Subject: Corded pool cleaner, new entry model

Hello,

We sell pool equipment to owners of above-ground and small sunk pools. Many of them still vacuum by hand because robots cost too much. We want a simple corded robotic cleaner for the pool floor, driven by its own water jet, that runs to and fro unattended. We expect to sell 20,000 a year. The cleaner alone should leave our hall for 60 euros or less.

It works down to 2.5 m (IP68) in chlorinated water of 5 to 36 °C, and stands in the sun between runs. It must sink by itself and settle on its wheels. It should hold at least 3 litres of leaves and sand, keep dust down to 50 microns when the owner wants that, and let its water out when lifted. Owners must be able to trim its course and speed by hand, and to empty it without tools.

It may weigh 6 kg at most, and must pack into 500 x 480 x 350 mm. People will haul it up by the cord and set it down on one wheel, so allow 100 N for each. A 12 mm test finger must not reach anything driven.

Our poolside box gives 22 V DC and 60 W, times the run and has the only switch. Our floating cord takes a keyed two-pin plug with a 26 mm nut, on 7 mm cord. Our accessory suction flaps must also fit, one on each flank, each with two 3.5 mm screws 27 mm apart.

We are a plastics moulder with hand assembly. We can't mould two colours or materials in one shot, and we don't weld plastic. Whatever the owner grips or sets should stand out in colour.

Regards,
Product manager, pool care

## Design

**What 60 W can push**

The box gives 60 W at 22 V, so about 2.7 A, and the price leaves room for one motor. The jet must therefore drive the cleaner, draw the dirt in and reverse the run. The loads are 100 N up on the cord, 100 N up on one wheel, and 0.25 bar of water at 2.5 m.

I compare three layouts.

- Two motors, one for each direction. Only one runs at a time, so each must take the full 60 W. The second adds 0.88 kg and another sealed pod, which uses up most or all of the slack under 6 kg, and much of the price.
- One upright motor with a nozzle that turns round on top. A pod with one seal nose is 159 mm long. With a 15 mm impeller and a 70 mm elbow, standing on a deck 157 mm up, it reaches about 400 mm. The limit is 350, and the nozzle still needs something to turn it.
- One motor lying along the run, with an impeller on each end of its shaft and a flap over each outlet. The outgoing jet pushes its own flap open while suction holds the other shut. Reversing the motor reverses the cleaner.

I take the third. Its price is that the idle impeller always churns against a shut flap.

The impellers are 66 mm across with 33 mm pitch, in 70 mm ducts. At 2,800 rpm the pitch advances 0.033 x 46.7 = 1.54 m/s. If half of that is lost to slip, the flow is about 3 l/s and the thrust 1000 x 0.00385 x 0.77² = 2.3 N. I estimate 0.12 N m for both impellers and the seals, against 0.15 N m rated. The motor's peak of 0.19 N m takes 3.3 A; held to 2.6 A, it still gives about 0.14. No gearing is needed.

**Keeping the wheels down**

The thrust acts 215 mm up, so it tips the cleaner with about 0.5 N m. With an estimated 7 N of weight in water, half the 284 mm wheelbase gives 1.0 N m against it. But some 4 N of that is the floating rollers', which counts only once the body has lifted 1 mm. Until then 3 N x 0.142 m = 0.4 N m isn't enough, so the chassis needs fixed ballast, which isn't in the model yet. The outlets also point 6 degrees upward, which presses the cleaner down a little.

The wheels are free, 154 mm across, and reach past the body's ends, so they meet a wall first. Each PP wheel runs on an acetal stub axle, wetted by the pool. The 100 N acts 22 mm outside the boss: 2,230 N mm over 217 mm³ is about 10 MPa. At the tread's outer edge, 44 mm out, it is about 20, a third of the 60 or so at which acetal yields.

**Drawing dirt from a floor that isn't flat**

Water enters between two rollers, 75 mm across and 106 mm apart, which close off the gap under the body in front and behind. Fixed lips would drag on the floor, and 2.3 N leaves little for that. The roller axles float 1 mm down and 4 mm up, so a bump of up to 4 mm lifts a roller and not the wheels. These 10 mm stainless axles weigh about 0.19 kg each and put ballast low down.

The roller tubes are sawn from extruded PVC. A moulded tube 290 mm long with 0.55 degrees of draft would change by 2.8 mm in radius, almost twice its 1.5 mm wall. Two glued end caps cost less than fighting that.

The two inlets have 2 x 94 x 20.8 = 3,900 mm² between them, so the water enters at about 0.8 m/s. A flap over each keeps the dirt in when the pump stops.

**Where the dirt lies**

A bag up in the pump housing would carry wet sand high. I put two wells in the chassis and hang a filter in the top of each. Each well holds about 137 x (2 x 65 x 74 + 195 x 31) mm³, or 2.1 litres. The filter grids offer about 76,000 mm², some twenty times the inlets. A mesh bag takes leaves and sand, and a felt insert takes the 50 micron dust.

A skirt inside the top shell presses a sponge seal onto the filter flanges. Without it the pump would draw through the seam and the latch. When the cleaner is lifted, rubber flaps under the floor open and let the water out, while 50 micron screens hold the dirt back.

**A dry motor without welding**

The pod is glass-filled PP, closed by two screwed caps. A 2 mm O-ring in a 1.6 mm gap is squeezed 20%. Each cap holds a bought 8 x 19 x 7 lip seal. The pod's sleeve lies 0.1 to 1 mm from the motor, so the heat has only a thin film of air to cross.

A round board in the pod pauses and reverses the pump, and limits a start or a jam to 2.6 A. The motor's peak of 3.3 A would be more than the box's 2.7 A; the limit stays below that and still clears the 2.3 A that the motor takes at work. There are no sensors, which the price wouldn't carry. The supply and motor leads have different connectors, because swapping them would bypass the fuse.

The cord's plug goes into a potted socket. A horseshoe on the plug's neck carries the pull into the cord dome, so the socket sees none of it. Two screws share the 100 N, each reaching 7.5 mm into the housing.

**Course and speed by hand**

Each outlet cover turns 65 degrees either way, with a click every 5 degrees up to 60, and its flap bends the jet sideways. A slider on the flap's pin picks one of six ribs, which stop the flap between 80 and 30 degrees. The less it opens, the more the jet is turned upward and the slower the cleaner runs. Five bars across the cover leave gaps of 10.7 mm at most, which keeps the test finger out. A slotted guard ahead of each impeller, with gaps of about 9 mm, does the same on the suction side.

**Materials and tools**

At 20,000 a year moulds pay, so nearly every piece we make is moulded. ASA takes the sun, so it makes the body. Most sliding and snapping pieces are acetal, the hinge arms glass-filled PBT, and pins and screws stainless. We can't mould two colours at once, so handles, end plates and latch are separate green pieces, the rings and flaps of the outlet covers are blue, and the sliders and filter tabs are red.

**Assembly and service**

The motor, board, seals and caps go into the pod, which gets an air test. The housing then takes handles, pod, float, impellers and end plates, and the top shell is screwed on from below. Cord, outlet covers, hinge arms and latch follow. The chassis gets its flaps, screens, rollers and filters. The two halves are hooked together at the latch and the hinge pins pressed in. The wheels come last because they cover those pins.

To empty it, the owner presses the latch, swings the shell 66 degrees to its stop, lifts the filters out past four tabs and tips out the dirt.

**Check against the brief**

- Packed size: met. 438 x 424 x 289 mm in 500 x 480 x 350, about 310 high with the cord bent over. In use, the open flap trails about 50 mm behind the wheels.
- Mass: met. The design mass is 4.7 kg; my sum of the pieces comes nearer 5.2, of 6 allowed, which leaves 0.8 for the ballast.
- Dirt: met by volume, a little over 4 litres where 3 are asked. The 50 micron felt is specified; its catch is to be tested.
- Finger: met, 10.7 mm at the outlets and about 9 at the guards inside, for a 12 mm finger.
- Running to and fro: not shown. The drag is to be worked out against the 2.3 N, and whether suction shuts a wide-open flap is to be tested.
- Course, speed and emptying by hand: met.
- Colour: met for handles, latch, sliders, filter tabs and outlet covers. In black, the covers would stand out only against their green end plates. Their rings and flaps are moulded in blue, which stands out from the green and sets off the red sliders too; the blue still has to pass the sun test. Missed for the filter frames, black in a black chassis: they must be moulded in a colour too.
- Draining when lifted, and life in sun and chlorine: to be tested.
- Box, cord and accessory flaps: 26 mm nut, 7 mm cord and screws 27 mm apart met; the flaps' outline must be asked of the buyer. The start's current is met only nominally: 2.6 A x 22 V = 57 W, against the box's 60. The limit may run 4% high at most, so the board's tolerance is to be worked out. Whether the pump starts well under that limit is to be tested on the box, and so is the current at work, which rests on my estimate of the torque.
- 100 N on cord and wheel: the axle has a threefold margin. One dome screw alone would shear 3.14 x 3.5 x 4.7 = 52 mm² of ASA at 2 MPa, and the acetal anchor sees about 1; both plastics bear over 20. The wheel, its boss on the chassis, the plug's grip on the cord, the housing's screws, the latch and the hinge are to be tested.
- IP68 at 2.5 m: to be tested. So is the board's temperature in 36 °C water.
- Sinking upright: to be tested, and the weakest point. Buoyancy acts only about 3 mm above the centre of mass and 1.5 mm to one side along the run, so the cleaner may sink nearly 30 degrees nose-down before it drops onto its wheels. Ballast low at the rear would level it; how much is to be worked out. It displaces about 4.4 litres. If it really came out at 4.7 kg, only 3 N would hold it down, too little against the 0.5 N m of tipping. It would then need more ballast still, and the 6 kg limit has room for it.
- Cost: not costed; pieces and assembly must be priced against the 60 euros before release. One motor, free wheels, no sensors and sawn roller tubes serve it.

The outlet clips and the clicks of latch and hinge also need trials on first mouldings.

design.py (build123d, millimetres) builds the pieces and their assembly, and ends with product, the parts list, where each made piece names the folder of its shop programs. Its other words: bodies: what moves as one, the first standing still; joins: how the copies of a body hold; joints: a tree, each at 0 in the pose drawn; stops: copies that meet at the end of a range; followers: pushed along until they touch; rolls: how it runs on the floor; springs: their two ends; cables: drawn only; order: each copy with the way it comes from, and how far; show: about six seconds of the product at work; along: threaded on before the wire is fixed; beside: lies by the product; bends: pressed aside as the other moves; limbs: a latch, tab or flap that bends as part of its piece; yearly: how many are made in a year; spec: the ratings, loads, sizes and flows of such a product; drives: what moves each axis. Part 1 of 3:

FILE: design.py
"""Jet-driven robotic pool floor cleaner. X runs across, Y along the run (hinge end at -Y), Z up from the pool floor."""
import functools
import math

from build123d import *


# Mouldings and screws
WALL, DRAFT, RIB_DRAFT, LEAST_DRAFT = 2.5, 1, 0.6, 0.55
BOSS_D, PILOT_D, CLEAR_D = 7.5, 2.8, 3.9  # for 3.5 thread-forming screws
SMALL_PILOT_D, SMALL_CLEAR_D = 2.3, 3.3  # for 2.9 thread-forming screws
LONG_SCREW, SHORT_SCREW, HOUSING_SCREW_L, TAB_T = 13, 9.5, 16, 3
PIVOT_PIN_D, PIVOT_R, PIVOT_PLAY, PIN_GRIP = 3, 3.5, 0.25, 0.04

# Body: two barrel ends, waisted between the creases
SEAM, HALF_W, CREASE_X, EDGE_R = 100, 160, 80, 3
BARREL_Y, SHELL_R, CHASSIS_R, CHASSIS_Z = 134, (67, 80), (65, 78), 97  # radii at the waist and at the sides
SHELL_FLANK = ((-0.3, 90), (0.3, 110), (2.8, 120), (4.7, 200))  # how far the flank stands in, at each height
REBATE, LEDGE = 1.5, (165, 88, 0.6)  # the band under the seam: half length, lower edge, depth
FLOOR_Z = 36.5  # the waist is flatter than round
DECK_VENT, ROOF_VENT_Y, VENT_D = (144, 116), 106, 5
DECK_WINDOW = (50, 52, 118)  # half width, from and to along the run
WEEP_D, WEEP_X, WEEP_Y, WELL_VENT_D, WELL_VENT_X = 6, 149, (115, 142, 157), 4, 146.5
SKIRT_HALF, SKIRT_R, SKIRT_T, SKIRT_Z, VENT_NOTCH_Z = (143.5, 161), 6, 1.1, 130.3, 172.5
SKIRT_SEAL_W, SKIRT_SEAL_GRIP, SKIRT_SEAL_LIP = 5.5, 3, 4  # squeezed 30%

# Wheels
WHEEL_D, WHEEL_W, WHEEL_X, AXLE_Y, AXLE_Z = 154, 44, 168, 142, 77
SPOKES, RIM_T, RIM_FACE_R, DISH_Z, HUB_FACE_R, HUB_Z, HUB_D = 7, 3.2, 70, 24, 16, 22, 20
WINDOW_CORNERS, WINDOW_Z = ((24, 25), (67.5, 0), (68, -13), (67.5, -26)), 14  # radius, degrees
PANEL_W, PANEL_AT, PANEL_DEPTH, DIMPLE = 27, 135, 1.4, (27, 45)
WHEEL_TURN = (10, 30, -20, 0)
AXLE_D, AXLE_HEAD_D, AXLE_POST_D, AXLE_POST_L, AXLE_BOSS_D, END_PLAY = 14, 30, 9, 14, 20, 0.3
AXLE_RIB_Y, AXLE_RIB_Z = 7, 91

# Rollers and the suction slot between them
ROLLER_D, ROLLER_L, ROLLER_T, ROLLER_Y = 75, 290, 1.5, 53
ROLLER_Z = ROLLER_D / 2
ROLLER_CAP_L, ROLLER_FLANGE, ROLLER_SPOKES = 10, 2, 11
ROLLER_AXLE_D, ROLLER_AXLE_L, ROLLER_BORE, ROLLER_FLOAT = 10, 310, 10.5, (-1, 4)  # the axle sinks and rises with the floor
HUB_DISC_D, HUB_TONGUE_W, HUB_X, HUB_CATCH_Z = 44, 24, 154.3, 52
HUB_TAB_T, HUB_BARB, HUB_LIP = 1.8, 2.5, 3
WELL_Y, WELL_TOP, WELL_R = 95, 80, 39
SLOT_Y, SLOT_WALL_Y, SLOT_X, LIP_Z, SEAT_Z = 10.7, 13.5, (14, 108), 14, 86
SHELF_X, SHELF_Z, SIDE_NOTCH_Y, SIDE_SCREW_X = 112, 26, 38, (122, 149)  # seat of the optional side flaps

# Filter wells
BAY_X, BAY_Y, BAY_TOP, BAY_T, BAY_R, DIVIDER_T = 140, 163, 125, 1.8, 4, 2.6
FRAME_HALF, FRAME_H, FRAME_R, FRAME_FLANGE = (66.6, 160.9), 10, 2, (69.8, 76.5, 169)  # the flange toward the divider, the flank and the ends
FRAME_BEAD, FIN_Y, FIN_X, FIN_GAP = 0.9, (-128, -64, 0, 64, 128), (8, 133, 139), 0.4
INSERT_T, BAG_T, BAND_T, BAND_W = 1, 0.5, 3, 6
TAB_AT, TAB_Z, TAB_W, TAB_ARM, TAB_CATCH = (70, 180), 74, 16, (3.8, 2.8), 1.8  # the arm's thickness at its foot and its top
INLET_AT, INLET_L, INLET_W, INLET_ROD_D, INLET_OPEN = (61, -19, 88), 100, 33, 4, 45
RETAINER_SCREW, RETAINER_T = (41, -13, 2), 2.5
DRAIN_AT, DRAIN_L, DRAIN_W, DRAIN_PITCH, STRIP_W = (19, 116), 64, 34, 16, 11
DRAIN_SLOTS, DRAIN_SLOT, SLOT_FIRST, SLOT_PITCH = 7, (4.5, 27), 12, 6.5
SCREEN_T, SCREEN_PEG_D, SCREEN_HOLE_D = 0.5, 7, 7.3
RUBBER_T, RUBBER_HOLE_D, SQUEEZE = 1.5, 4, 0.2

# Hinge
HINGE_X, HINGE_Y, HINGE_Z, LID_OPEN = 141, -202, 91, 66
ARM_T, ARM_FOOT, ARM_SCREW_X, ARM_RISE, HINGE_PIN_L = 4.4, (27, 47), 7.5, 90 - LID_OPEN, 26
FORK_X, FORK_T, FORK_REACH = ARM_T / 2 + 0.4, 2.6, 6  # from the arm's middle, thick, ahead of the pin
HORN_BACK, HORN_H, STOP_LUG = 5, 20, (3.5, 5, 3.2)  # behind and above the pin; the lug thick, high and proud of the arm
CLICK_R, CLICK_T, CLICK_NOSE_R, CLICK_RIB, CLICK_SWING = 22, 2, 25.5, 24.5, 5
CLICK_END, CLICK_RAMP = -LID_OPEN - 8.3, 12.5  # degrees of arc; the ramp stands 25 degrees to its travel

# Latch and the finger recess above it
LATCH_LOW, LATCH_HIGH, LATCH_GAP = (66, 97), (45, 122), 0.6  # half width, height
RECESS_X, RECESS_Y = 44, 182
LATCH_PIVOT, LATCH_SWING, LATCH_PIN_L, LATCH_OVERTRAVEL = (190, 115), 12, 60, 0.7  # the pin is captive between the bracket's bosses
HOOK_X, HOOK_Y, STRIKE_Z, STRIKE_SCREW = 14.5, 187, 86, (21, 183)
HOOK_GAP = 0.5
BRACKET_Z, BRACKET_SCREW = 110, (34, 187)
SPRING_D, SPRING_WIRE, SPRING_COILS, SPRING_FREE, SPRING_L, SPRING_Y, SPRING_Z = 6, 0.6, 6, 16, 12, 188, 102

# Pump housing, handles and cord dome
HOUSING_LOW, HOUSING_HIGH = (70, 176, 157), (45, 123.5, 266.5)  # half width, half length, height
HOUSING_R, HOUSING_T, BROW_Z, TUNNEL_Y = (13, 15), 2.7, 261, 121.5
HOUSING_WIDEST = HOUSING_LOW[2] + HOUSING_R[0]
HOUSING_SCREW, HOUSING_CLEAR_D = (43, 130.4), 4.4
HANDLE_Y, HANDLE_ARM_W, HANDLE_RISE, HANDLE_L, HANDLE_H, GRIP_X = 94, 24, 20, 75, 18, 84
HANDLE_HEEL, HANDLE_ROOT_X = (50.4, 243.2), (36.7, 38)  # the root at the roof and at the heel, inside the housing
HANDLE_SCREW = (43.3, 82)
DOME_R, DOME_Z, DOME_PLATE, DOME_SCREW_Y, DOME_PLATE_T, CORD_D = 24, 267, (26, 12.5, 53), 42, 3, 7
DOME_SEAT = HOUSING_HIGH[2] + RUBBER_T - SQUEEZE
DOME_TOP, DOME_TIER, DOME_PAD_D, DOME_HOLE_D = 289.3, 1.2, 12, 16
PLUG_ROOM_D, POD_PLUG_D, NECK_D, ANCHOR_D, ANCHOR_T = 26, 15.6, 10.5, 20, 3

# Outlets; their Z runs along the jet from the honeycomb face
OUTLET_Y, OUTLET_Z, OUTLET_TILT, STEER, STEER_STOP = 130, 215.5, 6, (40, -35), 65.3
TUBE_D, TUBE_BORE, TUBE_L, DUCT_BORE, DUCT_Y = 84, 79, 34, 70, 101
PLATE_SCREW = (HOUSING_SCREW[0], -61.3, -5.7)  # seat of the head; the screw leans with the plate
CELL_PITCH, CELL_RIB, CELL_DEPTH = (8.8, 7), 1, 0.8
BOX_X, BOX_MID, BOX_HALF, BOX_ROOF_Z = 46.3, 7, 7.5, 17.5
CLIP_X, CLIP_T, CLIP_W, CLIP_L = 42, 1.6, 13, 33.5
CLIP_ROOT_Z, PRONG_W, PRONG_BARB, NOSE_Z, NOSE_W, CLIP_PRELOAD = 7, 1.5, 0.6, (27, 31.8), 2, 0.6
NOTCH_R, NOTCH_DEPTH, RING_LANDS = 37.5, 0.6, (5.5, 24.8)
DIAL_Z, DIAL_W, DIAL_T, DIAL_ARC, DIAL_STEP = 25, 14, 0.5, 64, 5
RING_D, RING_BORE, RING_FLANGE_D, RING_SEAT_Z = 74, 69.5, 83, 48.5
FLAP_D, FLAP_FACE_Z, FLAP_SKIRT_Z, FLAP_BOSS_D, FLAP_OPEN = 80, 52, 37, 15, 80
FLAP_SCOOP, SCOOP_LOW, SCOOP_DEPTH = ((12, 28), (36, 0), (36, -22)), (33, -5), 2.2  # radius, degrees
FLAP_PIVOT, FLAP_PIN_D, FLAP_PIN_L, LUG_D, LUG_X = (-42.5, 57), 4, 50, 8.5, 26.5
CHEEK_X, CHEEK_T, FLAP_BAR, FLAP_BAR_D = 13, 3.5, 7.2, 3.4
SLIDER_W, SLIDER_TAIL, TAIL_UNDER, SPEED_PITCH, SPEED_STEP = 6, 13.5, 2, 4, 10
POINTER_T, GRILLE_BARS, GRILLE_PITCH, GRILLE_H = 3, 5, 12, 8
SLIDER_TRAVEL = CHEEK_X - SLIDER_W / 2
SPEEDS = [(k * SPEED_PITCH - SLIDER_TRAVEL, FLAP_OPEN - k * SPEED_STEP) for k in range(6)]  # place of the slider, opening of the flap
SLIDER_RING = (3.5, 1.5)

# Pump unit
PUMP_Z = 213.5
POD_L, POD_D, POD_COLLAR_D, POD_BORE, POD_SEAL_D, POD_SEAL_W = 132, 61, 65, 56.8, 59.4, 2.8
SLEEVE_GAP, SLEEVE_END, LEAD_GROOVE, PLUG_WAY = 0.1, 52, (6.4, 2.6), (11.2, 8.8, 18.9)  # width, height, and the way's distance from the shaft
POD_SCREW_R, POD_LUG_D, POD_FOOT, POD_FOOT_D = 34, 7, (38.5, 35, 32.5), 12
BULKHEAD_Y, SOCKET_Z, SOCKET_THREAD, SOCKET_PITCH, SOCKET_THREAD_L = -41, 37.5, 16, 1.5, 9  # M16 x 1.5
SOCKET_H, SOCKET_BORE, SOCKET_DEPTH = 10, 13, 8
SOCKET_SEAL = (20, 1.5, 0.3)  # across, thick, squeezed by
MOTOR_D, MOTOR_L, MOTOR_PILOT_D, MOTOR_SCREW_R, MOTOR_LEAD = 48, 100, 20, 14, -22
SHAFT_D, SHAFT_SEAT_D, SHAFT_FLAT, SHAFT_THREAD, SHAFT_END = 8, 6, 2.4, 4, 127
BACK_WASHER, NUT_WASHER = (6.4, 12, 1.6), (4.3, 9, 0.8)  # M6 and M4
BOARD_D, BOARD_T, BOARD_HOLE_D, BOARD_Y, BOARD_SCREW_X, BOARD_NOTCH = 52, 1.6, 11, -51.5, 21.5, (7, 20.5)
SUPPLY_PLUG_Y, SUPPLY_PLUG_PITCH, SUPPLY_PLUG_H, CORE_D = 12, 3.96, 16.5, 1.8  # JST VH
MOTOR_PLUG_Y, MOTOR_PLUG_PITCH, MOTOR_PLUG_H = -11.5, 3, 17.6  # Molex Micro-Fit 3.0, so that neither plug fits the other's header
CAP_T, CAP_L, CAP_SPIGOT, CAP_SPIGOT_D, CAP_NOSE_R, SEAL_D, SEAL_W = 3, 27, 6, 56.2, 28.8, 19, 7  # lip seal 8 x 19 x 7
CAP_RING, CAP_KNEE, CRUSH_RIBS, CRUSH_D, CRUSH = (56, 2), 10.5, 8, 1.4, 0.04
FLOAT_HALF, FLOAT_ARM, FLOAT_TOP, FLOAT_GAP = 49, 28, 254, 1.5
GUARD_R, GUARD_L, GUARD_T, GUARD_LEAN, GUARD_RING, GUARD_ROWS, GUARD_BARS, GUARD_BAR = 38, 34, 1.4, 0.5, 2, 3, 24, 2
IMPELLER_D, IMPELLER_Y, IMPELLER_L, IMPELLER_HUB_D = 66, 104, 15, 13
BLADES, BLADE_PITCH, BLADE_ARC, BLADE_T = 3, 33, 72, (1, 1.8, 2.2, 2.2, 2.2, 1.8, 1)  # thickness from edge to edge
CORD_PLUG_AT, CORD_PLUG_D, CORD_PLUG_L = (-250, 40), 26, 60

ENDS = (Rot(0, 0, 0), Rot(0, 0, 180))
CORNERS = ((-1, -1), (-1, 1), (1, -1), (1, 1))
OUTLET = Location((0, -OUTLET_Y, OUTLET_Z), (90 - OUTLET_TILT, 0, 0))
CUT, KEEP = Mode.SUBTRACT, Mode.INTERSECT
FAR = 300


def slope(degrees):
    return math.tan(math.radians(degrees))


def polar(radius, degrees):
    return radius * math.cos(math.radians(degrees)), radius * math.sin(math.radians(degrees))


def rod(start, end, d, d_end=None):
    """A round bar, or a cone, between two points."""
    way = Vector(end) - Vector(start)
    plane = Plane(start, z_dir=way)
    return Solid.make_cone(d / 2, d_end / 2, way.length, plane) if d_end else Solid.make_cylinder(d / 2, way.length, plane)


def post(x, y, tip, root, d=BOSS_D, draft=RIB_DRAFT):
    """An upright boss or core pin, d across at its tip."""
    return rod((x, y, tip), (x, y, root), d, draft and d + 2 * abs(root - tip) * slope(draft))


def hole(x, y, z0, z1, d):
    return rod((x, y, z0), (x, y, z1), d)


def pilot(x, y, mouth, end):
    """The cored hole in which a screw forms its thread."""
    return rod((x, y, mouth), (x, y, end), PILOT_D, PILOT_D - 2 * abs(end - mouth) * slope(LEAST_DRAFT))


def outline(points, plane=Plane.XY):
    """A face through the corners (u, v), or (u, v, radius) where they are rounded."""
    face = Face(Wire.make_polygon([p[:2] for p in points]))
    for p in points:
        if len(p) > 2 and p[2] > 0:
            face = face.fillet_2d(p[2], [min(face.vertices(), key=lambda v: math.dist((v.X, v.Y), p[:2]))])
    return plane.location * face


def slab(x0, x1, y0, y1, tip, root, draft=0, r=0):
    """A block or rib that has the given plan at its tip and widens toward its root."""
    (x0, x1), (y0, y1) = sorted((x0, x1)), sorted((y0, y1))
    high = abs(root - tip)
    g0, g1 = (high * slope(draft) * (z == root) for z in sorted((tip, root)))
    base = Plane((x0 - g0, y1 + g0, min(tip, root)), x_dir=(1, 0, 0), z_dir=(0, -1, 0))
    block = Solid.make_wedge(x1 - x0 + 2 * g0, high, y1 - y0 + 2 * g0, g0 - g1, g0 - g1, x1 - x0 + g0 + g1, y1 - y0 + g0 + g1, base)
    return block.fillet(r, [e for e in block.edges() if abs((e @ 0 - e @ 1).Z) > high / 2]) if r else block


def across(points, x0, x1):
    """A (y, z) profile drawn out along X."""
    return Solid.extrude(outline(points, Plane.YZ.offset(x0)), (x1 - x0, 0, 0))


def along(points, y0, y1):
    """An (x, z) profile drawn out along Y."""
    return Solid.extrude(outline(points, Plane.XZ.offset(-y0)), (0, y1 - y0, 0))


def turned(points):
    """An (r, z) profile turned about Z."""
    return Solid.revolve(outline(points, Plane.XZ), 360, Axis.Z)


def mirrored(half):
    """A symmetric outline from its right half."""
    return [*half, *[(-p[0], *p[1:]) for p in half[::-1]]]


def pattern(shapes, count):
    return [Rot(0, 0, 360 * k / count) * s for k in range(count) for s in shapes]


# ---------------------------------------------------------------- body

def hull_section(x, reach, high, skirt):
    """The body's section at x: a quarter round at each end, a straight between them, and the skirt down to the rim."""
    ends = [Plane((x, s * BARREL_Y, 0), x_dir=(0, s, 0), z_dir=(s, 0, 0)) for s in (-1, 1)]
    arcs = [Edge.make_circle(reach, end, 0, 90) if reach == high else Edge.make_ellipse(reach, high, end, 0, 90) for end in ends]
    corners = [(x, s * (BARREL_Y + reach), z) for s in (-1, 1) for z in ((0, -skirt)[::-s] if skirt else (0,))]
    return Wire([*arcs, Edge.make_line(arcs[0] @ 1, arcs[1] @ 1), *Wire.make_polygon(corners, close=False).edges()])


@functools.cache
def hull(way, inset=0.0):
    """The solid skin of the top shell (way 1) or the chassis (-1); with an inset, the room inside it."""
    (waist, side), high, centre = (SHELL_R, SHELL_R[0], SEAM) if way > 0 else (CHASSIS_R, CHASSIS_Z - FLOOR_Z, CHASSIS_Z)
    flank = SHELL_FLANK if way > 0 else [((SEAM - z) * slope(RIB_DRAFT * bool(inset)), z) for z in (SEAM + 7, -3)]
    rim = SEAM - way * 2 * bool(inset)
    outer = side + (side - waist) * 8 / (HALF_W - CREASE_X)
    stations = mirrored([(HALF_W + 8, outer, outer), (CREASE_X, waist, high)])
    with BuildPart() as body:
        add(Solid.make_loft([hull_section(x, r - inset, h - inset, abs(rim - centre)) for x, r, h in stations], ruled=True))
        add(along(mirrored([(HALF_W - inset - step, way * (z - centre)) for step, z in flank]), -FAR, FAR), mode=KEEP)
        if not inset:
            sides = body.faces().filter_by(lambda f: abs(f.normal_at().X) > 0.95)
            fillet([e for f in sides for e in f.edges() if e.center().Z > 0.1 - abs(rim - centre)], EDGE_R)
    return Location((0, 0, centre), (0, 90 - 90 * way, 0)) * body.part


def saddle(grow):
    """The channel along the deck in which the pump housing lies."""
    half = housing_outline(0).bounding_box().max.X + 0.1 + grow
    return along(mirrored([(half, HOUSING_LOW[2] - grow, HOUSING_R[0] + 0.1 + grow), (half, FAR)]), -FAR, FAR)


def finger_recess(grow):
    shelf = LATCH_HIGH[1] + LATCH_GAP + WALL
    return slab(-RECESS_X - grow, RECESS_X + grow, RECESS_Y - grow, FAR, shelf - grow, HOUSING_LOW[2] - WALL - 0.5, 3, 2 + grow)


def latch_outline(gap):
    return mirrored([(LATCH_LOW[0] + gap / 4, LATCH_LOW[1] - 5 * gap), (LATCH_LOW[0] + gap, SEAM + gap), (LATCH_HIGH[0] + gap, LATCH_HIGH[1] + gap)])


def latch_notch():
    return along(latch_outline(LATCH_GAP), LATCH_PIVOT[0] + 1.5, FAR)


ARM_SCREWS = [(s * (HINGE_X + k * ARM_SCREW_X), HINGE_Y + ARM_FOOT[0]) for s in (-1, 1) for k in (-1, 1)]
ARM_SEAT = HINGE_Z + ARM_FOOT[1]
HOUSING_SCREWS = [end * OUTLET * Pos(s * PLATE_SCREW[0], *PLATE_SCREW[1:]) * Rot(90, 0, 0) for end in ENDS for s in (-1, 1)]


def skirt_room(grow, tip, root, draft=0):
    """All that lies within the skirt's middle line, grown."""
    x, y = (half + grow for half in SKIRT_HALF)
    return slab(-x, x, -y, y, tip, root, draft, SKIRT_R + grow)


def deck_vents(grow=0):
    """They let the trapped air out, and notch the skirt so that both its sides vent."""
    return [post(i * DECK_VENT[0], k * DECK_VENT[1], VENT_NOTCH_Z - grow, SEAM + SHELL_R[1] + 1, VENT_D - 0.1 + 2 * grow, DRAFT) for i, k in CORNERS]


@functools.cache
def make_top_shell():
    deck, flange = SEAM + SHELL_R[1], BAY_TOP + WALL
    with BuildPart() as room:
        add(hull(1, WALL))
        add([saddle(WALL), finger_recess(WALL)], mode=CUT)
        add([post(x, y, ARM_SEAT, ARM_SEAT + 40) for x, y in ARM_SCREWS], mode=CUT)
        add([post(s * BRACKET_SCREW[0], BRACKET_SCREW[1], BRACKET_Z, LATCH_HIGH[1] + 2) for s in (-1, 1)], mode=CUT)
        # The skirt seals on the filters' flanges, so that the pump draws only through them; seam, latch and weeps lie outside it
        add(skirt_room(SKIRT_T / 2, SKIRT_Z, deck, LEAST_DRAFT) - skirt_room(-SKIRT_T / 2, SKIRT_Z, deck, -LEAST_DRAFT), mode=CUT)
        for y in FIN_Y:  # fins that hold the filters down against the suction, and brace the skirt
            fin = along(mirrored([(FIN_X[2], flange + FIN_GAP), (FIN_X[2] + 0.2, SKIRT_Z + SKIRT_SEAL_GRIP + 1.5), (SKIRT_HALF[0], SKIRT_Z + SKIRT_SEAL_GRIP + 1.5), (SKIRT_HALF[0], deck)]), -FAR, FAR)
            spans = ((-FIN_X[0], FIN_X[0]), (FIN_X[1], HALF_W), (-FIN_X[1], -HALF_W))[abs(y) == FIN_Y[-2]:]
            add([fin & slab(x0, x1, y - 0.55, y + 0.55, flange, deck, LEAST_DRAFT) for x0, x1 in spans], mode=CUT)
    with BuildPart() as shell:
        add(hull(1))
        add([saddle(0), finger_recess(0)], mode=CUT)
        add(room.part, mode=CUT)
        add(latch_notch(), mode=CUT)
        add([place * post(0, 0, 0, -1.5, 8, 15) for place in HOUSING_SCREWS])
        with BuildSketch(Plane.XY.offset(HOUSING_LOW[2])):  # ways for the water, and the housing's screws
            with GridLocations(1, DECK_WINDOW[1] + DECK_WINDOW[2], 1, 2):
                RectangleRounded(2 * DECK_WINDOW[0], DECK_WINDOW[2] - DECK_WINDOW[1], 8)
            with GridLocations(2 * HOUSING_SCREW[0], 2 * HOUSING_SCREW[1], 2, 2):
                Circle(HOUSING_CLEAR_D / 2)
        extrude(amount=-2 * WALL, mode=CUT)
        add(deck_vents(), mode=CUT)
        add([pilot(x, y, ARM_SEAT, ARM_SEAT + (24 if abs(x) > HINGE_X else 21.5)) for x, y in ARM_SCREWS], mode=CUT)
        add([pilot(s * BRACKET_SCREW[0], BRACKET_SCREW[1], BRACKET_Z, LATCH_HIGH[1] + 1) for s in (-1, 1)], mode=CUT)
    return shell.part


@functools.cache
def make_skirt_seal():
    """A sponge channel on the skirt's edge. Its lip is drawn free, reaching into the flanges."""
    half, top = SKIRT_SEAL_W / 2, SKIRT_Z + SKIRT_SEAL_GRIP
    knee, lip = SKIRT_Z - SKIRT_SEAL_LIP / 2, SKIRT_Z - SKIRT_SEAL_LIP
    with BuildPart() as seal:
        for side, mode in ((1, Mode.ADD), (-1, CUT)):
            for grow, z in ((0.5, lip), (half, knee), (half, top)):
                with BuildSketch(Plane.XY.offset(z)):
                    RectangleRounded(*(2 * (v + side * grow) for v in SKIRT_HALF), SKIRT_R + side * grow)
            loft(ruled=True, mode=mode)
        add(skirt_room(SKIRT_T / 2 + 0.05, SKIRT_Z, top) - skirt_room(-SKIRT_T / 2 - 0.05, SKIRT_Z, top), mode=CUT)
    return seal.part


def roller_well(grow):
    """The tunnel across the underside that takes both rollers."""
    return across(mirrored([(WELL_Y + grow, 0), (WELL_Y - 1.5 + grow, WELL_TOP + grow, WELL_R + grow)]), -HALF_W - 5, HALF_W + 5)


def shelf_pockets(grow):
    return pattern([slab(SHELF_X + 1 - grow, HALF_W - 4 + grow, 0.6 - SLOT_Y - grow, SLOT_Y - 0.6 + grow, SHELF_Z + WALL - grow, SEAT_Z, RIB_DRAFT)], 2)


def side_cores(s):
    """What the chassis lacks on side s: the hinge pin's bore, the corner that the shell swings round, and the roller hubs' windows."""
    axis = [(s * x, HINGE_Y, HINGE_Z) for x in (HINGE_X - 8, HINGE_X + 8, HALF_W - 4, HALF_W + 1)]
    corner = slab(s * (HALF_W - 3.2), s * (HALF_W + 1), HINGE_Y - 15, HINGE_Y, HINGE_Z - 3, SEAM + 1) - rod(axis[2], axis[3], 2 * (SEAM - HINGE_Z) - 0.8)
    windows = [slab(s * (HALF_W - 3.4), s * (HALF_W + 1), y - 4.5, y + 4.5, HUB_CATCH_Z - 0.2, HUB_CATCH_Z + 7) for y in (-ROLLER_Y, ROLLER_Y)]
    return [rod(axis[0], axis[1], PIVOT_PIN_D + 0.05), rod(axis[1], axis[3], PIVOT_PIN_D - PIN_GRIP), corner, *windows]


RETAINER_SCREWS = [(INLET_AT[0] + s * RETAINER_SCREW[0], INLET_AT[1] + RETAINER_SCREW[1]) for s in (-1, 1)]
RETAINER_SEAT = INLET_AT[2] + RETAINER_SCREW[2]
FORK_CHEEKS = [(s * (HINGE_X + k * FORK_X), s * (HINGE_X + k * (FORK_X + FORK_T))) for s, k in CORNERS]
DRAIN_SCREWS = [(DRAIN_AT[0], k * DRAIN_AT[1] + s * DRAIN_PITCH / 2) for k, s in CORNERS]


@functools.cache
def make_chassis():
    inner, end = BAY_X - DIVIDER_T / 2, BAY_Y + BAY_T
    with BuildPart() as bays:
        add(slab(-inner - BAY_T, inner + BAY_T, -end, end, BAY_TOP, LIP_Z, LEAST_DRAFT, BAY_R + BAY_T))
        add(pattern([slab(DIVIDER_T / 2, inner, -BAY_Y, BAY_Y, BAY_TOP, LIP_Z, -LEAST_DRAFT, BAY_R)], 2), mode=CUT)
    with BuildPart() as room:  # all of the inside
        add(hull(-1, WALL))
        add(roller_well(WALL), mode=CUT)
        add(shelf_pockets(0))
        add(bays.part, mode=CUT)
        for i, k in CORNERS:  # ribs that tie each wheel's boss to the filter well
            add([slab(i * (inner + 1), i * HALF_W, y - 0.6, y + 0.6, AXLE_RIB_Z, LIP_Z, LEAST_DRAFT) for y in (k * AXLE_Y - AXLE_RIB_Y, k * AXLE_Y + AXLE_RIB_Y)], mode=CUT)
        add([slab(s * (HINGE_X - 2), s * (HINGE_X + 0.4), HINGE_Y + CLICK_RIB, BAY_R - BAY_Y, HINGE_Z - 0.1, LIP_Z, LEAST_DRAFT) for s in (-1, 1)], mode=CUT)  # the hinge arms click over these
        inlet = [slab(SLOT_X[0] - WALL, SLOT_X[1] + WALL, -SLOT_Y - 2.3, SLOT_Y + 2.3, SEAT_Z, WELL_TOP, DRAFT, 3)]
        for s in (-1, 1):
            x = INLET_AT[0] + s * (INLET_L / 2 + 3.5)
            inlet.append(slab(x - 1.5, x + 1.5, INLET_AT[1] - 4, INLET_AT[1] + 4, SEAT_Z - 0.1, WELL_TOP, DRAFT))
        inlet += [post(x, y, RETAINER_SEAT, WELL_TOP) for x, y in RETAINER_SCREWS]
        inlet += [post(x, 0, SHELF_Z + 11, SHELF_Z) for x in SIDE_SCREW_X]
        add(pattern(inlet, 2), mode=CUT)
        add([post(i * TAB_AT[0], k * TAB_AT[1], TAB_Z, FLOOR_Z) for i, k in CORNERS], mode=CUT)
        add([post(s * STRIKE_SCREW[0], STRIKE_SCREW[1], STRIKE_Z, FLOOR_Z) for s in (-1, 1)], mode=CUT)
        for cheek in FORK_CHEEKS:  # the hinge's forks
            add(slab(*cheek, HINGE_Y - 15, HINGE_Y + FORK_REACH, SEAM - REBATE, FLOOR_Z, RIB_DRAFT), mode=CUT)
    with BuildPart() as well:
        add(roller_well(0))
        add(slab(3 - HALF_W, HALF_W - 3, -FAR, FAR, WELL_TOP + 1, -1, RIB_DRAFT), mode=KEEP)
        for i, k in CORNERS:  # guides of the roller hubs, with lips over the tongue
            for e in (-1, 1):
                y, low = k * ROLLER_Y + e * (HUB_TONGUE_W / 2 + 0.4), ROLLER_Z + HUB_DISC_D / 2 - 2
                add([slab(i * (HUB_X - 1.8), i * HALF_W, y, y + e * 1.6, low, WELL_TOP + 1, RIB_DRAFT),
                     slab(i * (HUB_X - 1.8), i * (HUB_X - 0.35), y - e * HUB_LIP, y + e * 1.6, low, WELL_TOP + 1, RIB_DRAFT)], mode=CUT)
    with BuildPart() as chassis:
        add(hull(-1))
        add(well.part, mode=CUT)
        add(slab(-FAR, FAR, -SIDE_NOTCH_Y, SIDE_NOTCH_Y, SHELF_Z, LIP_Z, 5), mode=CUT)
        lip = SLOT_WALL_Y - (WELL_TOP - LIP_Z) * slope(RIB_DRAFT)
        add(across(mirrored([(lip, LIP_Z), (SLOT_WALL_Y, WELL_TOP + 1)]), 2 - HALF_W, HALF_W - 2) & along(mirrored([(HALF_W - 14, LIP_Z), (HALF_W - 4, SHELF_Z), (HALF_W, SHELF_Z), (HALF_W, SEAM)]), -FAR, FAR))
        add(room.part, mode=CUT)
        suction = [slab(2, SHELF_X - WALL, -SLOT_Y, SLOT_Y, WELL_TOP, LIP_Z - 1, RIB_DRAFT - 0.05),
                   slab(SHELF_X - 5, HALF_W + 1, -SLOT_Y, SLOT_Y, SHELF_Z, LIP_Z - 1, RIB_DRAFT),
                   slab(*SLOT_X, 0.3 - SLOT_Y, SLOT_Y - 0.3, SEAT_Z + 1, WELL_TOP - 1, DRAFT, 1)]
        for cut in suction:
            add(pattern([cut], 2), mode=CUT)
        (wide, long), first = DRAIN_SLOT, DRAIN_AT[0] + SLOT_FIRST
        drain = [Pos(first + n * SLOT_PITCH, k * DRAIN_AT[1], FLOOR_Z) * slab(-wide / 2, wide / 2, -long / 2, long / 2, -1, 4) for n in range(DRAIN_SLOTS) for k in (-1, 1)]
        drain += [hole(x, y, FLOOR_Z - 1, FLOOR_Z + 4, SCREEN_HOLE_D) for x, y in DRAIN_SCREWS]
        drain += [hole(WEEP_X, k * y, LIP_Z, FLOOR_Z, WEEP_D) for y in WEEP_Y for k in (-1, 1)]  # the flanks and their pockets drain here
        drain.append(hole(BAY_X + 4, 6, SHELF_Z - 1, SHELF_Z + 4, WALL))
        drain += [hole(WELL_VENT_X, k * ROLLER_Y, WELL_TOP - 1, WELL_TOP + 4, WELL_VENT_D) for k in (-1, 1)]  # the air over the rollers leaves here
        drain += [pilot(x, y, RETAINER_SEAT, WELL_TOP + 2) for x, y in RETAINER_SCREWS]
        drain += [pilot(x, 0, SHELF_Z, SHELF_Z + 9) for x in SIDE_SCREW_X]
        add(pattern(drain, 2), mode=CUT)
        add([pilot(i * TAB_AT[0], k * TAB_AT[1], TAB_Z, TAB_Z - 14) for i, k in CORNERS], mode=CUT)
        add([pilot(s * STRIKE_SCREW[0], STRIKE_SCREW[1], STRIKE_Z, STRIKE_Z - 23) for s in (-1, 1)], mode=CUT)
        with BuildSketch(Plane.XY.offset(SEAM - REBATE)):  # the shadow line of the seam; behind the hinge the lip is left away
            Rectangle(2 * FAR, 2 * FAR)
            waist, side, half = BARREL_Y + CHASSIS_R[0] - 1.2, BARREL_Y + CHASSIS_R[1] - 1.4, HALF_W - 1.2
            add(outline(mirrored([(CREASE_X, -waist), (half, -side), (half, side, 2), (CREASE_X, waist)])), mode=CUT)
            with Locations((0, HINGE_Y + 1)):
                Rectangle(2 * FAR, 20, align=(Align.CENTER, Align.MAX))
        extrude(amount=5, mode=CUT)
        add(slab(-FAR, FAR, HOOK_Y, FAR, SEAM - LATCH_OVERTRAVEL, FAR), mode=CUT)  # the shell seats on the flanks
        add(pattern([slab(HALF_W - LEDGE[2], FAR, -LEDGE[0], LEDGE[0], LEDGE[1], SEAM)], 2), mode=CUT)
        add(bays.part & slab(-FAR, FAR, -FAR, FAR, SEAM - 2 * REBATE, FAR))
        foot, top = SEAM - REBATE, HINGE_Z + HORN_H  # horns on the forks stop the open shell
        horn = across([(HINGE_Y - HORN_BACK, foot), (0, foot), (0, top), (HINGE_Y, top)], -FAR, FAR)
        add([horn & slab(*cheek, -FAR, HINGE_Y + FORK_REACH, foot, top, -RIB_DRAFT) for cheek in FORK_CHEEKS])
        add(latch_notch(), mode=CUT)
        for s in (-1, 1):
            for cut in side_cores(s):
                add(cut, mode=CUT)
        for i, k in CORNERS:  # seats of the stub axles
            wall, ring, tip, inside = ((i * x, k * AXLE_Y, AXLE_Z) for x in (HALF_W, WHEEL_X - END_PLAY, HALF_W + END_PLAY + AXLE_POST_L, HALF_W - 1))
            add(rod(ring, inside, AXLE_BOSS_D, AXLE_BOSS_D + 0.3) - rod(wall, tip, AXLE_D + 0.15, AXLE_D + 0.5))
            add(rod(tip, inside, AXLE_POST_D - 0.3, AXLE_POST_D))
            add(rod(tip, wall, PILOT_D, PILOT_D - 0.3), mode=CUT)
    return chassis.part


# ---------------------------------------------------------------- wheels and rollers

def wheel_window(grow, past=0):
    """One swept window between two spokes, as it narrows toward the inside."""
    with BuildPart() as window:
        with BuildSketch():
            add(outline([(*polar(*c), 1.5) for c in WINDOW_CORNERS[::-1]]))
            if grow:
                offset(amount=grow)
        extrude(amount=WHEEL_W + 1 - WINDOW_Z + past, taper=DRAFT)
    return window.part.solid().mirror(Plane.XY.offset((WHEEL_W + 1) / 2))


def wheel_room(t):
    """The hollow behind the rim and the dish, for a wall t."""
    r, lean = WHEEL_D / 2 - RIM_T * t / WALL, WHEEL_W * slope(RIB_DRAFT)
    return turned([(0, -1), (r, -1), (r - lean, WHEEL_W - t, 1), (RIM_FACE_R + t / 6, WHEEL_W - t), (HUB_FACE_R + t, DISH_Z - t * 0.7), (HUB_FACE_R + t - 0.1, HUB_Z - t), (0, HUB_Z - t)])


@functools.cache
def make_wheel():
    r, lean = WHEEL_D / 2, WHEEL_W * slope(RIB_DRAFT)
    skin = [(0, 0), (r, 0), (r - lean, WHEEL_W, 4), (RIM_FACE_R, WHEEL_W), (HUB_FACE_R, DISH_Z), (HUB_FACE_R - 0.3, HUB_Z), (0, HUB_Z)]
    with BuildPart() as room:
        add(wheel_room(WALL))
        add(pattern([wheel_window(2)], SPOKES), mode=CUT)
        add(post(0, 0, -2, HUB_Z, HUB_D - 0.5), mode=CUT)
    with BuildPart() as panel:  # a sunk tread panel, open toward the face
        with BuildSketch(Plane.XZ):
            d = PANEL_DEPTH
            add(outline([(r - d, 2), (r + 2, 2), (r + 2, WHEEL_W + 1), (r - d - 4.6, WHEEL_W + 1), (r - d - lean, WHEEL_W - 3.2)]))
        revolve()
        add(slab(0, FAR, -PANEL_W / 2, PANEL_W / 2, 0, WHEEL_W + 2, DRAFT), mode=KEEP)
    with BuildPart() as wheel:
        with BuildSketch(Plane.XZ):
            add(outline(skin))
        revolve()
        add(room.part, mode=CUT)
        add(pattern([wheel_window(0, 1)], SPOKES), mode=CUT)
        add(pattern([Rot(0, 0, PANEL_AT) * panel.part], SPOKES), mode=CUT)
        with BuildSketch(Plane.XY.offset(DISH_Z + 2)):
            with PolarLocations(DIMPLE[0], SPOKES, DIMPLE[1]):
                Circle(1.5)
        extrude(amount=10, mode=CUT)
        add(post(0, 0, HALF_W + END_PLAY - WHEEL_X, HUB_Z, AXLE_D + 0.3), mode=CUT)
    return wheel.part


@functools.cache
def make_stub_axle():
    under = WHEEL_X + HUB_Z - HALF_W
    web, head, r = AXLE_POST_L + TAB_T, under + 2, AXLE_D / 2
    with BuildPart() as axle:
        with BuildSketch(Plane.XZ):
            add(outline([(AXLE_POST_D / 2 + 0.25, 0), (r - 0.5, 0), (r, 0.5), (r + under * slope(RIB_DRAFT), under), (AXLE_HEAD_D / 2, under), (AXLE_HEAD_D / 2, head, 0.5),
                         (5, head), (4.7, web), (CLEAR_D / 2, web), (CLEAR_D / 2, AXLE_POST_L), (AXLE_POST_D / 2, AXLE_POST_L)]))
        revolve()
    return axle.part


@functools.cache
def make_roller_tube():
    with BuildPart() as tube:
        with BuildSketch():
            Circle(ROLLER_D / 2)
            Circle(ROLLER_D / 2 - ROLLER_T, mode=CUT)
        extrude(amount=ROLLER_L / 2, both=True)
    return tube.part


@functools.cache
def make_roller_axle():
    with BuildPart() as axle:
        Cylinder(ROLLER_AXLE_D / 2, ROLLER_AXLE_L)
        chamfer(axle.edges().filter_by(GeomType.CIRCLE), 0.5)
    return axle.part


@functools.cache
def make_roller_cap():
    """The spigot leaves room for the glue. The plain bore runs in water on the axle, and its flutes let grit out."""
    r, top, low = ROLLER_D / 2 - ROLLER_T - 0.1, ROLLER_FLANGE, -ROLLER_CAP_L
    boss = ROLLER_BORE + 5
    with BuildPart() as cap:
        with BuildSketch(Plane.XZ):
            add(outline([(r - 1.9, low), (r - 0.7, low), (r - 0.1, low + 1), (r, 0), (ROLLER_D / 2, 0), (ROLLER_D / 2, top), (r - 1.7, top)]))
        revolve()
        add(post(0, 0, top, low, boss, DRAFT))
        spoke = Pos(boss / 2 - 0.5, 0) * Rot(0, 0, 40) * slab(0, r, -0.5, 0.5, top - 1, low, DRAFT)
        add(pattern([spoke & hole(0, 0, low, top, 2 * r - 2)], ROLLER_SPOKES))
        add(turned([(0, low), (ROLLER_BORE / 2 + 0.4, low), (ROLLER_BORE / 2, low + 0.4), (ROLLER_BORE / 2 + 0.12, top - 0.4), (ROLLER_BORE / 2 + 0.5, top), (0, top)]), mode=CUT)
        add(pattern([slab(0, ROLLER_BORE / 2 + 0.9, -0.8, 0.8, low, top, RIB_DRAFT)], 3), mode=CUT)
    return cap.part


def axle_slot(grow, tip, root, draft):
    """The room in which the axle's end floats, in the hub's frame."""
    r = ROLLER_AXLE_D / 2 + 0.15 + grow
    return slab(-r, r, ROLLER_FLOAT[0] - r + 0.15, ROLLER_FLOAT[1] + r - 0.15, tip, root, draft, r - 0.5)


@functools.cache
def make_roller_hub():
    """Z runs outward from the plate's inner face, Y upward. The tongue's top slopes to clear the well's round roof."""
    top, catch, half = WELL_TOP - ROLLER_Z - 0.3, HUB_CATCH_Z - ROLLER_Z, HUB_TONGUE_W / 2
    shoulder, root = ROLLER_L / 2 + ROLLER_FLANGE + END_PLAY - HUB_X, top - 4
    with BuildPart() as hub:
        with BuildSketch():
            Circle(HUB_DISC_D / 2)
            add(outline(mirrored([(half, 0), (half, top - 4), (half - 2, top - 2), (2, top)])))
            add(outline(mirrored([(5.5, catch - 2.3), (5.5, root)])), mode=CUT)  # frees the spring tab
        extrude(amount=WALL)
        add(across([(top - 2.5, -1), (top - 2.5, 0), (top + 1, 1), (top + 1, -1)], -half, half), mode=CUT)  # leads in behind the lips
        add(slab(-4, 4, catch - 1, root + 1, 0, HUB_TAB_T))
        add(across([(catch, HUB_TAB_T), (catch + 8.5, HUB_TAB_T), (catch + 1, WALL + HUB_BARB), (catch + 0.05, WALL + HUB_BARB)], -FAR, FAR) & slab(-3.5, 3.5, 0, FAR, WALL + HUB_BARB, 0, DRAFT))
        add(axle_slot(1.9, shoulder, 1, DRAFT))
        add([axle_slot(0, WALL / 2, shoulder, RIB_DRAFT), axle_slot(0.05, shoulder + 0.5, shoulder, 45)], mode=CUT)
    return hub.part


# ---------------------------------------------------------------- pump housing

def housing_outline(inset, foot=0.0, drop=0.0):
    """The housing's section in (x, z); foot draws the lower corners further in, and drop lowers them."""
    (x0, _, z0), (x1, _, z1) = HOUSING_LOW, HOUSING_HIGH
    k = (x0 - x1) / (z1 - z0)
    side = inset * math.hypot(1, k)
    return outline(mirrored([(x0 - k * inset - side - foot, z0 + inset - drop, HOUSING_R[0] - inset + drop), (x1 + k * inset - side, z1 - inset, HOUSING_R[1] - inset)]), Plane.XZ)


def housing_prism(inset, y0, y1):
    return Solid.extrude(Pos(0, y0, 0) * housing_outline(inset), (0, y1 - y0, 0))


PLATE_SEAT = HOUSING_LOW[2] + HOUSING_T + 0.7
END_LEAN = (HOUSING_LOW[1] - HOUSING_HIGH[1]) / (HOUSING_HIGH[2] - HOUSING_LOW[2])


def beyond_end():
    """All that lies outside the housing's sloping face at -Y."""
    y, z = HOUSING_LOW[1:]
    return across([(-y - 60 * END_LEAN, z - 60), (-y + 170 * END_LEAN, z + 170), (-FAR, z + 170), (-FAR, z - 60)], -FAR, FAR)


@functools.cache
def tunnel():
    """The mouth at -Y that takes an end plate."""
    with BuildPart() as mouth:
        add(Solid.make_loft([(Pos(0, -y, 0) * housing_outline(t)).outer_wire() for y, t in ((TUNNEL_Y + 10, HOUSING_T), (HOUSING_LOW[1] + 2, HOUSING_T - 0.5))], ruled=True))
        add(housing_prism(HOUSING_T, -TUNNEL_Y, -TUNNEL_Y - 10))
        add(slab(-FAR, FAR, -FAR, FAR, BROW_Z, FAR), mode=CUT)
        add([slab(s * HOUSING_SCREW[0] - 5, s * HOUSING_SCREW[0] + 5, -TUNNEL_Y, -TUNNEL_Y - 11.5, PLATE_SEAT, HOUSING_LOW[2]) for s in (-1, 1)], mode=CUT)  # pads under the plate's bosses
    return mouth.part


def handle_root(inset):
    """All that lies outward of the upright face in which a handle ends inside the housing's shoulder."""
    (x1, x0), z0, z1 = HANDLE_ROOT_X, HANDLE_HEEL[1], HOUSING_HIGH[2]
    lean = [(x0 + inset + (x1 - x0) * (z - z0) / (z1 - z0), z) for z in (220, FAR)]
    return along([*lean, (FAR, FAR), (FAR, 220)], -FAR, FAR)


def handle_pockets(grow):
    """The closed recesses in the housing's shoulders in which the handles' arms sit."""
    y, g = HANDLE_Y - HANDLE_ARM_W, 0.2 + grow
    return pattern([handle_root(-g) & slab(0, 80, k * (y - g), k * (HANDLE_Y + g), HANDLE_HEEL[1] - grow * TAB_T / WALL, FAR - 30, RIB_DRAFT) for k in (-1, 1)], 2)


POD_SEAT = PUMP_Z + POD_FOOT[2]
HANDLE_SEAT = HANDLE_HEEL[1] - TAB_T


@functools.cache
def make_pump_housing():
    top, inner = HOUSING_HIGH[2], housing_outline(HOUSING_T).bounding_box().max.X
    with BuildPart() as room:  # open toward the filters
        add(housing_prism(HOUSING_T, -TUNNEL_Y, TUNNEL_Y))
        add(along(mirrored([(inner - 0.02, HOUSING_WIDEST), (inner + 0.1, HOUSING_WIDEST - 5.5), (FAR, HOUSING_WIDEST - 5.5), (FAR, 0)]), -TUNNEL_Y, TUNNEL_Y))
        add([post(i * POD_FOOT[0], k * POD_FOOT[1], POD_SEAT, top) for i, k in CORNERS], mode=CUT)
        add(handle_pockets(WALL), mode=CUT)
        add([post(0, s * DOME_SCREW_Y, top - 10, top) for s in (-1, 1)], mode=CUT)
    with BuildPart() as housing:
        with BuildSketch(Plane.XZ):
            add(Plane.XZ.to_local_coords(housing_outline(0)))
        extrude(amount=HOUSING_LOW[1] + 1, both=True)
        add(pattern([beyond_end()], 2), mode=CUT)
        add(room.part, mode=CUT)
        add(pattern([tunnel()], 2), mode=CUT)
        add(handle_pockets(0), mode=CUT)
        with BuildSketch(Plane.XY.offset(top)):
            Circle(PLUG_ROOM_D / 2)
            with GridLocations(1, 2 * ROOF_VENT_Y, 1, 2):
                Circle(VENT_D / 2)
        extrude(amount=-5, mode=CUT)
        add([pilot(0, s * DOME_SCREW_Y, top, top - 11) for s in (-1, 1)], mode=CUT)
        with BuildSketch(Plane.XY.offset(HOUSING_LOW[2])):  # the shaft's ends pass here
            RectangleRounded(30, 2 * SHAFT_END + 5, 3)
            with GridLocations(2 * HOUSING_SCREW[0], 2 * HOUSING_SCREW[1], 2, 2):
                Circle(HOUSING_CLEAR_D / 2)
        extrude(amount=5, mode=CUT)
        add([pilot(i * POD_FOOT[0], k * POD_FOOT[1], POD_SEAT, top - 3.5) for i, k in CORNERS], mode=CUT)
        add([hole(i * HANDLE_SCREW[0], k * HANDLE_SCREW[1], HANDLE_SEAT, HANDLE_HEEL[1], CLEAR_D) for i, k in CORNERS], mode=CUT)
    return housing.part


def handle_point(out, up):
    """A place on the handle's side: out along its lower edge, and up from it."""
    (c, s), (x, z) = polar(1, HANDLE_RISE), HANDLE_HEEL
    return x + out * c - up * s, z + out * s + up * c


HANDLE_UNDER = [(HANDLE_ROOT_X[0] - 1, HANDLE_HEEL[1]), HANDLE_HEEL, handle_point(HANDLE_L + 40, 0)]

def handle_body(t):
    """Both arms and the grip, solid; with t, the room inside them."""
    tip, crown = handle_point(HANDLE_L - t + 0.3, -5), handle_point(HANDLE_L - t - 1.2, HANDLE_H - t)
    with BuildPart() as loop:
        add(along([(HANDLE_ROOT_X[0] - 1, 230), (tip[0], 230), tip, (*crown, max(2.5 - t, 0.5)), handle_point(-12, HANDLE_H - t)], -FAR, FAR))
        add(housing_prism(t, -FAR, FAR) & slab(HANDLE_ROOT_X[0] - 1, HANDLE_HEEL[0] - 1, -FAR, FAR, HANDLE_HEEL[1] + 6, FAR))
        add(slab(HANDLE_ROOT_X[1] + t + 0.5, FAR, -FAR, FAR, FAR, 220, RIB_DRAFT) if t else handle_root(0), mode=KEEP)
        lean = (FAR - HANDLE_HEEL[1]) * slope(RIB_DRAFT)
        add(slab(0, FAR, t + lean - HANDLE_Y, HANDLE_Y - t - lean, FAR, 225, RIB_DRAFT), mode=KEEP)
        top = handle_point(42, HANDLE_H - t + 0.05)
        grip = along([(0, 220), (GRIP_X + t - 0.7, 220), (GRIP_X + t, top[1], 17 - t), handle_point(HANDLE_L, HANDLE_H - t + 0.05), (FAR, FAR), (0, FAR)], -FAR, FAR)
        inner = HANDLE_Y - HANDLE_ARM_W + t - 0.2
        add(grip & slab(-5, FAR, -inner, inner, 220, FAR, RIB_DRAFT), mode=CUT)
    return loop.part


@functools.cache
def make_handle():
    (x, y), seat = HANDLE_SCREW, HANDLE_HEEL[1]
    with BuildPart() as room:
        add(handle_body(WALL))
        add([slab(GRIP_X, FAR, k - 0.7, k + 0.7, 245, FAR, RIB_DRAFT) for k in (-50, -17, 17, 50)], mode=CUT)
        add([post(x, s * y, seat - 1, HOUSING_HIGH[2]) for s in (-1, 1)], mode=CUT)
    with BuildPart() as handle:
        add(handle_body(0))
        add(room.part, mode=CUT)
        add(along([*HANDLE_UNDER, (FAR, 200), (HANDLE_UNDER[0][0], 200)], -FAR, FAR), mode=CUT)
        add([pilot(x, s * y, seat, seat + 17) for s in (-1, 1)], mode=CUT)
    return handle.part


DOME_CORNERS = mirrored([(DOME_PLATE[1], -DOME_PLATE[2], 3), (DOME_PLATE[0], 0, 40), (DOME_PLATE[1], DOME_PLATE[2], 3)])


@functools.cache
def make_cord_dome():
    """The tube inside guides the cord's plug, and takes the cord's pull from the anchor under it."""
    centre, tier = DOME_Z - DOME_SEAT, DOME_PLATE_T + DOME_TIER
    with BuildPart() as room:
        with Locations((0, 0, centre)):
            Sphere(DOME_R - WALL)
        add(post(0, 0, ANCHOR_T, DOME_R, ANCHOR_D + 0.2), mode=CUT)
    with BuildPart() as dome:
        with Locations((0, 0, centre)):
            Sphere(DOME_R)
        add(slab(-FAR, FAR, -FAR, FAR, DOME_PLATE_T / 2, DOME_TOP - DOME_SEAT), mode=KEEP)
        with BuildSketch():
            add(outline(DOME_CORNERS))
        extrude(amount=DOME_PLATE_T, taper=2)
        with BuildSketch():  # the collar, drawn out to the screws' pads
            Circle(DOME_R + 0.4)
            add(outline(mirrored([(DOME_PAD_D / 2, -DOME_SCREW_Y), (DOME_R - 4, 0), (DOME_PAD_D / 2, DOME_SCREW_Y)])))
        extrude(amount=tier - 0.4)
        add([post(0, s * DOME_SCREW_Y, tier, 1, DOME_PAD_D, 5) for s in (-1, 1)])
        add(room.part, mode=CUT)
        add([post(0, 0, DOME_R, 0, DOME_HOLE_D, LEAST_DRAFT), *[hole(0, s * DOME_SCREW_Y, 0, 5, CLEAR_D) for s in (-1, 1)]], mode=CUT)
    return dome.part


@functools.cache
def make_cord_anchor():
    """A horseshoe that snaps onto the neck of the cord's plug."""
    mouth = NECK_D / 2 - 0.35
    with BuildPart() as anchor:
        with BuildSketch():
            Circle(ANCHOR_D / 2)
            Circle(NECK_D / 2 + 0.05, mode=CUT)
            add(outline(mirrored([(mouth, 0), (mouth, 2.4), (mouth + 1, 4), (ANCHOR_D, 4), (ANCHOR_D, ANCHOR_D)])), mode=CUT)
        extrude(amount=ANCHOR_T - 0.1)
    return anchor.part


@functools.cache
def make_dome_gasket():
    with BuildPart() as gasket:
        with BuildSketch():
            add(outline(DOME_CORNERS))
            Circle(PLUG_ROOM_D / 2, mode=CUT)
            with GridLocations(1, 2 * DOME_SCREW_Y, 1, 2):
                Circle(RUBBER_HOLE_D / 2, mode=CUT)
        extrude(amount=RUBBER_T)
    return gasket.part


# ---------------------------------------------------------------- outlets

def to_outlet(shape):
    return OUTLET.inverse() * shape


@functools.cache
def tray(t, depth):
    """The end plate's tray, t inside its skin, down to depth behind the honeycomb face. Its lip fills the housing's mouth, so that no water is drawn past it."""
    def sheared(section, y, z, lean):
        return section.outer_wire().transform_geometry(Matrix([[1, 0, 0, 0], [0, 1, lean, y - lean * z], [0, 0, 1, 0], [0, 0, 0, 1]]))

    mouth = sheared(housing_outline(HOUSING_T + t, -0.65, 0.45), -HOUSING_LOW[1] - 2, HOUSING_LOW[2], END_LEAN)
    floor = sheared(housing_outline(HOUSING_T + t + 0.55, 2), depth - OUTLET_Y, OUTLET_Z, slope(OUTLET_TILT))
    return to_outlet(Solid.make_loft([mouth, floor], ruled=True))


def honeycomb():
    """The cells between the tube and the tray's wall."""
    (px, py), rib = CELL_PITCH, CELL_RIB
    w, h = px * 2 / 3 - rib * 0.6, (py - rib) / 2
    cell = outline([(w, 0), (w / 2, h), (-w / 2, h), (-w, 0), (-w / 2, -h), (w / 2, -h)])
    with BuildSketch() as field:
        add(outline(mirrored([(61.5, -52.5, 9), (38.5, 44.3, 6)])))
        Circle(TUBE_D / 2 + 1, mode=CUT)
        with Locations((0, BOX_MID)):
            Rectangle(2 * BOX_X + 2, 2 * BOX_HALF + 7, mode=CUT)
        with Locations((0, -BOX_X / 2 - 1)):
            Rectangle(2 * BOX_HALF + 7, BOX_X, mode=CUT)
    cells = Sketch([Pos(i * px, (k + i % 2 / 2) * py) * cell for i in range(-7, 8) for k in range(-8, 7)])
    return [f for f in (field.sketch & cells).faces() if f.area > 1.1 * f.outer_wire().length / 2]


CLIPS = [Plane((s * CLIP_X, BOX_MID, 0), x_dir=(0, -s, 0), z_dir=(-s, 0, 0)).location for s in (-1, 1)]


TONGUE_T = CLIP_T - CLIP_ROOT_Z * slope(LEAST_DRAFT)  # a clip's tongue tapers as its slot does, so that it sits without play


def prong_holes():
    """The ways through the tray's floor for the clips' prongs."""
    edge = CLIP_W / 2 + 0.05
    return [place * slab(s * edge, s * (edge - PRONG_W - PRONG_BARB - 0.3), -WALL - 1, 0, -TONGUE_T - 0.02, 0.02) for place in CLIPS for s in (-1, 1)]


@functools.cache
def make_end_plate():
    r, lean, leaf = TUBE_D / 2, TUBE_L * slope(RIB_DRAFT), CLIP_X + CLIP_T
    with BuildPart() as box:  # a box on the tube that holds a clip's root and stops the pointer
        add(slab(30, BOX_X - lean, lean - BOX_HALF - 2.3, BOX_HALF + 2.3 - lean, TUBE_L, -1, RIB_DRAFT, 2))
        add(slab(CLIP_X - 0.02, CLIP_X + TONGUE_T + 0.02, -BOX_HALF + 0.3, BOX_HALF - 0.3, 0, CLIP_ROOT_Z, LEAST_DRAFT), mode=CUT)
        add(slab(20, leaf + 1, -BOX_HALF + 0.2, BOX_HALF - 0.2, CLIP_ROOT_Z, TUBE_L + 1, RIB_DRAFT), mode=CUT)
        add(slab(20, FAR, -BOX_HALF, BOX_HALF, BOX_ROOF_Z, TUBE_L + 1, DRAFT), mode=CUT)
    with BuildPart() as plate:
        add(tray(0, WALL))
        add(tray(2, 0), mode=CUT)
        add(to_outlet(beyond_end()), mode=CUT)
        add(to_outlet(slab(-FAR, FAR, -FAR, FAR, BROW_Z - 0.1, FAR)), mode=CUT)
        extrude(honeycomb(), amount=CELL_DEPTH, dir=(0, 0, -1), mode=CUT)
        add(turned([(0, TUBE_L), (r - lean, TUBE_L), (r, 0), (r, -1), (DUCT_BORE / 2 + WALL, -1), (DUCT_BORE / 2 + WALL - lean, -TUBE_L - 2), (0, -TUBE_L - 2)]))
        add([Pos(0, BOX_MID) * box.part, Pos(0, BOX_MID) * Rot(0, 0, 180) * box.part, Rot(0, 0, -90) * box.part])
        bore, duct = TUBE_BORE / 2, DUCT_BORE / 2
        add(turned([(0, TUBE_L + 1), (bore + lean + 0.4, TUBE_L + 1), (bore + lean, TUBE_L - 1), (bore, 0), (duct, 0), (duct + 0.6, -TUBE_L - 3), (0, -TUBE_L - 3)]), mode=CUT)
        add(to_outlet(slab(-FAR, FAR, -DUCT_Y, 0, 0, FAR)), mode=CUT)
        nose = NOSE_W / 2 + 0.3
        add([*prong_holes(), *[slab(s * duct, s * (CLIP_X + 1), BOX_MID - nose, BOX_MID + nose, NOSE_Z[0] - 0.5, TUBE_L + 1, DRAFT) for s in (-1, 1)]], mode=CUT)
        x, y, z = PLATE_SCREW
        for s in (-1, 1):  # screw bosses behind the face
            boss = Pos(s * x, 0) * along(mirrored([(3.6, 0.5 - WALL), (3.4, z - 3.4, 3.3)]), y, y + 23) & across([(y, 0), (y + 20.4, 0), (y + 20, -12), (y, -12)], -FAR, FAR)
            add(boss - to_outlet(slab(-FAR, FAR, -FAR, FAR, 0, PLATE_SEAT)))
            add(rod((s * x, y + 6, z), (s * x, y + HOUSING_SCREW_L + 2, z), PILOT_D, PILOT_D - 0.25), mode=CUT)
    return plate.part


DIAL_R = TUBE_D / 2 - (DIAL_Z - DIAL_W / 2) * slope(RIB_DRAFT)
DIAL_TICKS = [(a, 3 if a % 10 == 0 else 2) for a in range(-60, 61, DIAL_STEP)]  # degrees, length
TICK_W, TICK_DEPTH, TICK_EDGE = 0.3, 0.3, 1.5


@functools.cache
def make_dial_strip():
    top = DIAL_Z + DIAL_W / 2 - TICK_EDGE
    with BuildPart() as dial:
        with BuildSketch(Plane.XZ.rotated((0, 0, 90 - DIAL_ARC))):
            with Locations((DIAL_R + DIAL_T / 2, DIAL_Z)):
                Rectangle(DIAL_T, DIAL_W)
        revolve(revolution_arc=2 * DIAL_ARC)
        add([Rot(0, 0, a) * slab(-TICK_W / 2, TICK_W / 2, DIAL_R + DIAL_T - TICK_DEPTH, DIAL_R + 1, top - long, top) for a, long in DIAL_TICKS], mode=CUT)
    return dial.part


@functools.cache
def make_outlet_clip():
    """A leaf spring; Y runs along the jet, Z toward the ring. Its prongs snap through the end plate. Its nose holds the ring in and clicks into the notches; it is drawn free, reaching into one."""
    edge, half, catch = CLIP_W / 2, NOSE_W / 2, -WALL - 0.1
    high = CLIP_X - math.sqrt(NOTCH_R ** 2 - BOX_MID ** 2) + CLIP_PRELOAD
    prong = [(edge - PRONG_W - 1.2, 0), (edge - PRONG_W - 1.2, CLIP_ROOT_Z, 0.5), (edge - PRONG_W, CLIP_ROOT_Z, 0.5), (edge - PRONG_W, catch - 2.6), (edge - 0.5, catch - 2.6),
             (edge + PRONG_BARB, catch - 0.5), (edge + PRONG_BARB, catch), (edge, catch)]
    with BuildPart() as clip:
        with BuildSketch():
            add(outline(mirrored([*prong, (edge, CLIP_L, 0.8)])))
        extrude(amount=-CLIP_T)
        add(across([(CLIP_ROOT_Z, -CLIP_T), (-CLIP_ROOT_Z, CLIP_T - 2 * TONGUE_T), (-CLIP_ROOT_Z, -CLIP_T)], -FAR, FAR), mode=CUT)
        add(along(mirrored([(half, 0), (half - 0.1, high - 1.7), (0.15, high)]), 0, CLIP_L) & slab(-edge, edge, NOSE_Z[0] + 0.1, NOSE_Z[1] - 0.1, high, 0, DRAFT))
    return clip.part


RING_FLANGE_Z = TUBE_L + 0.2
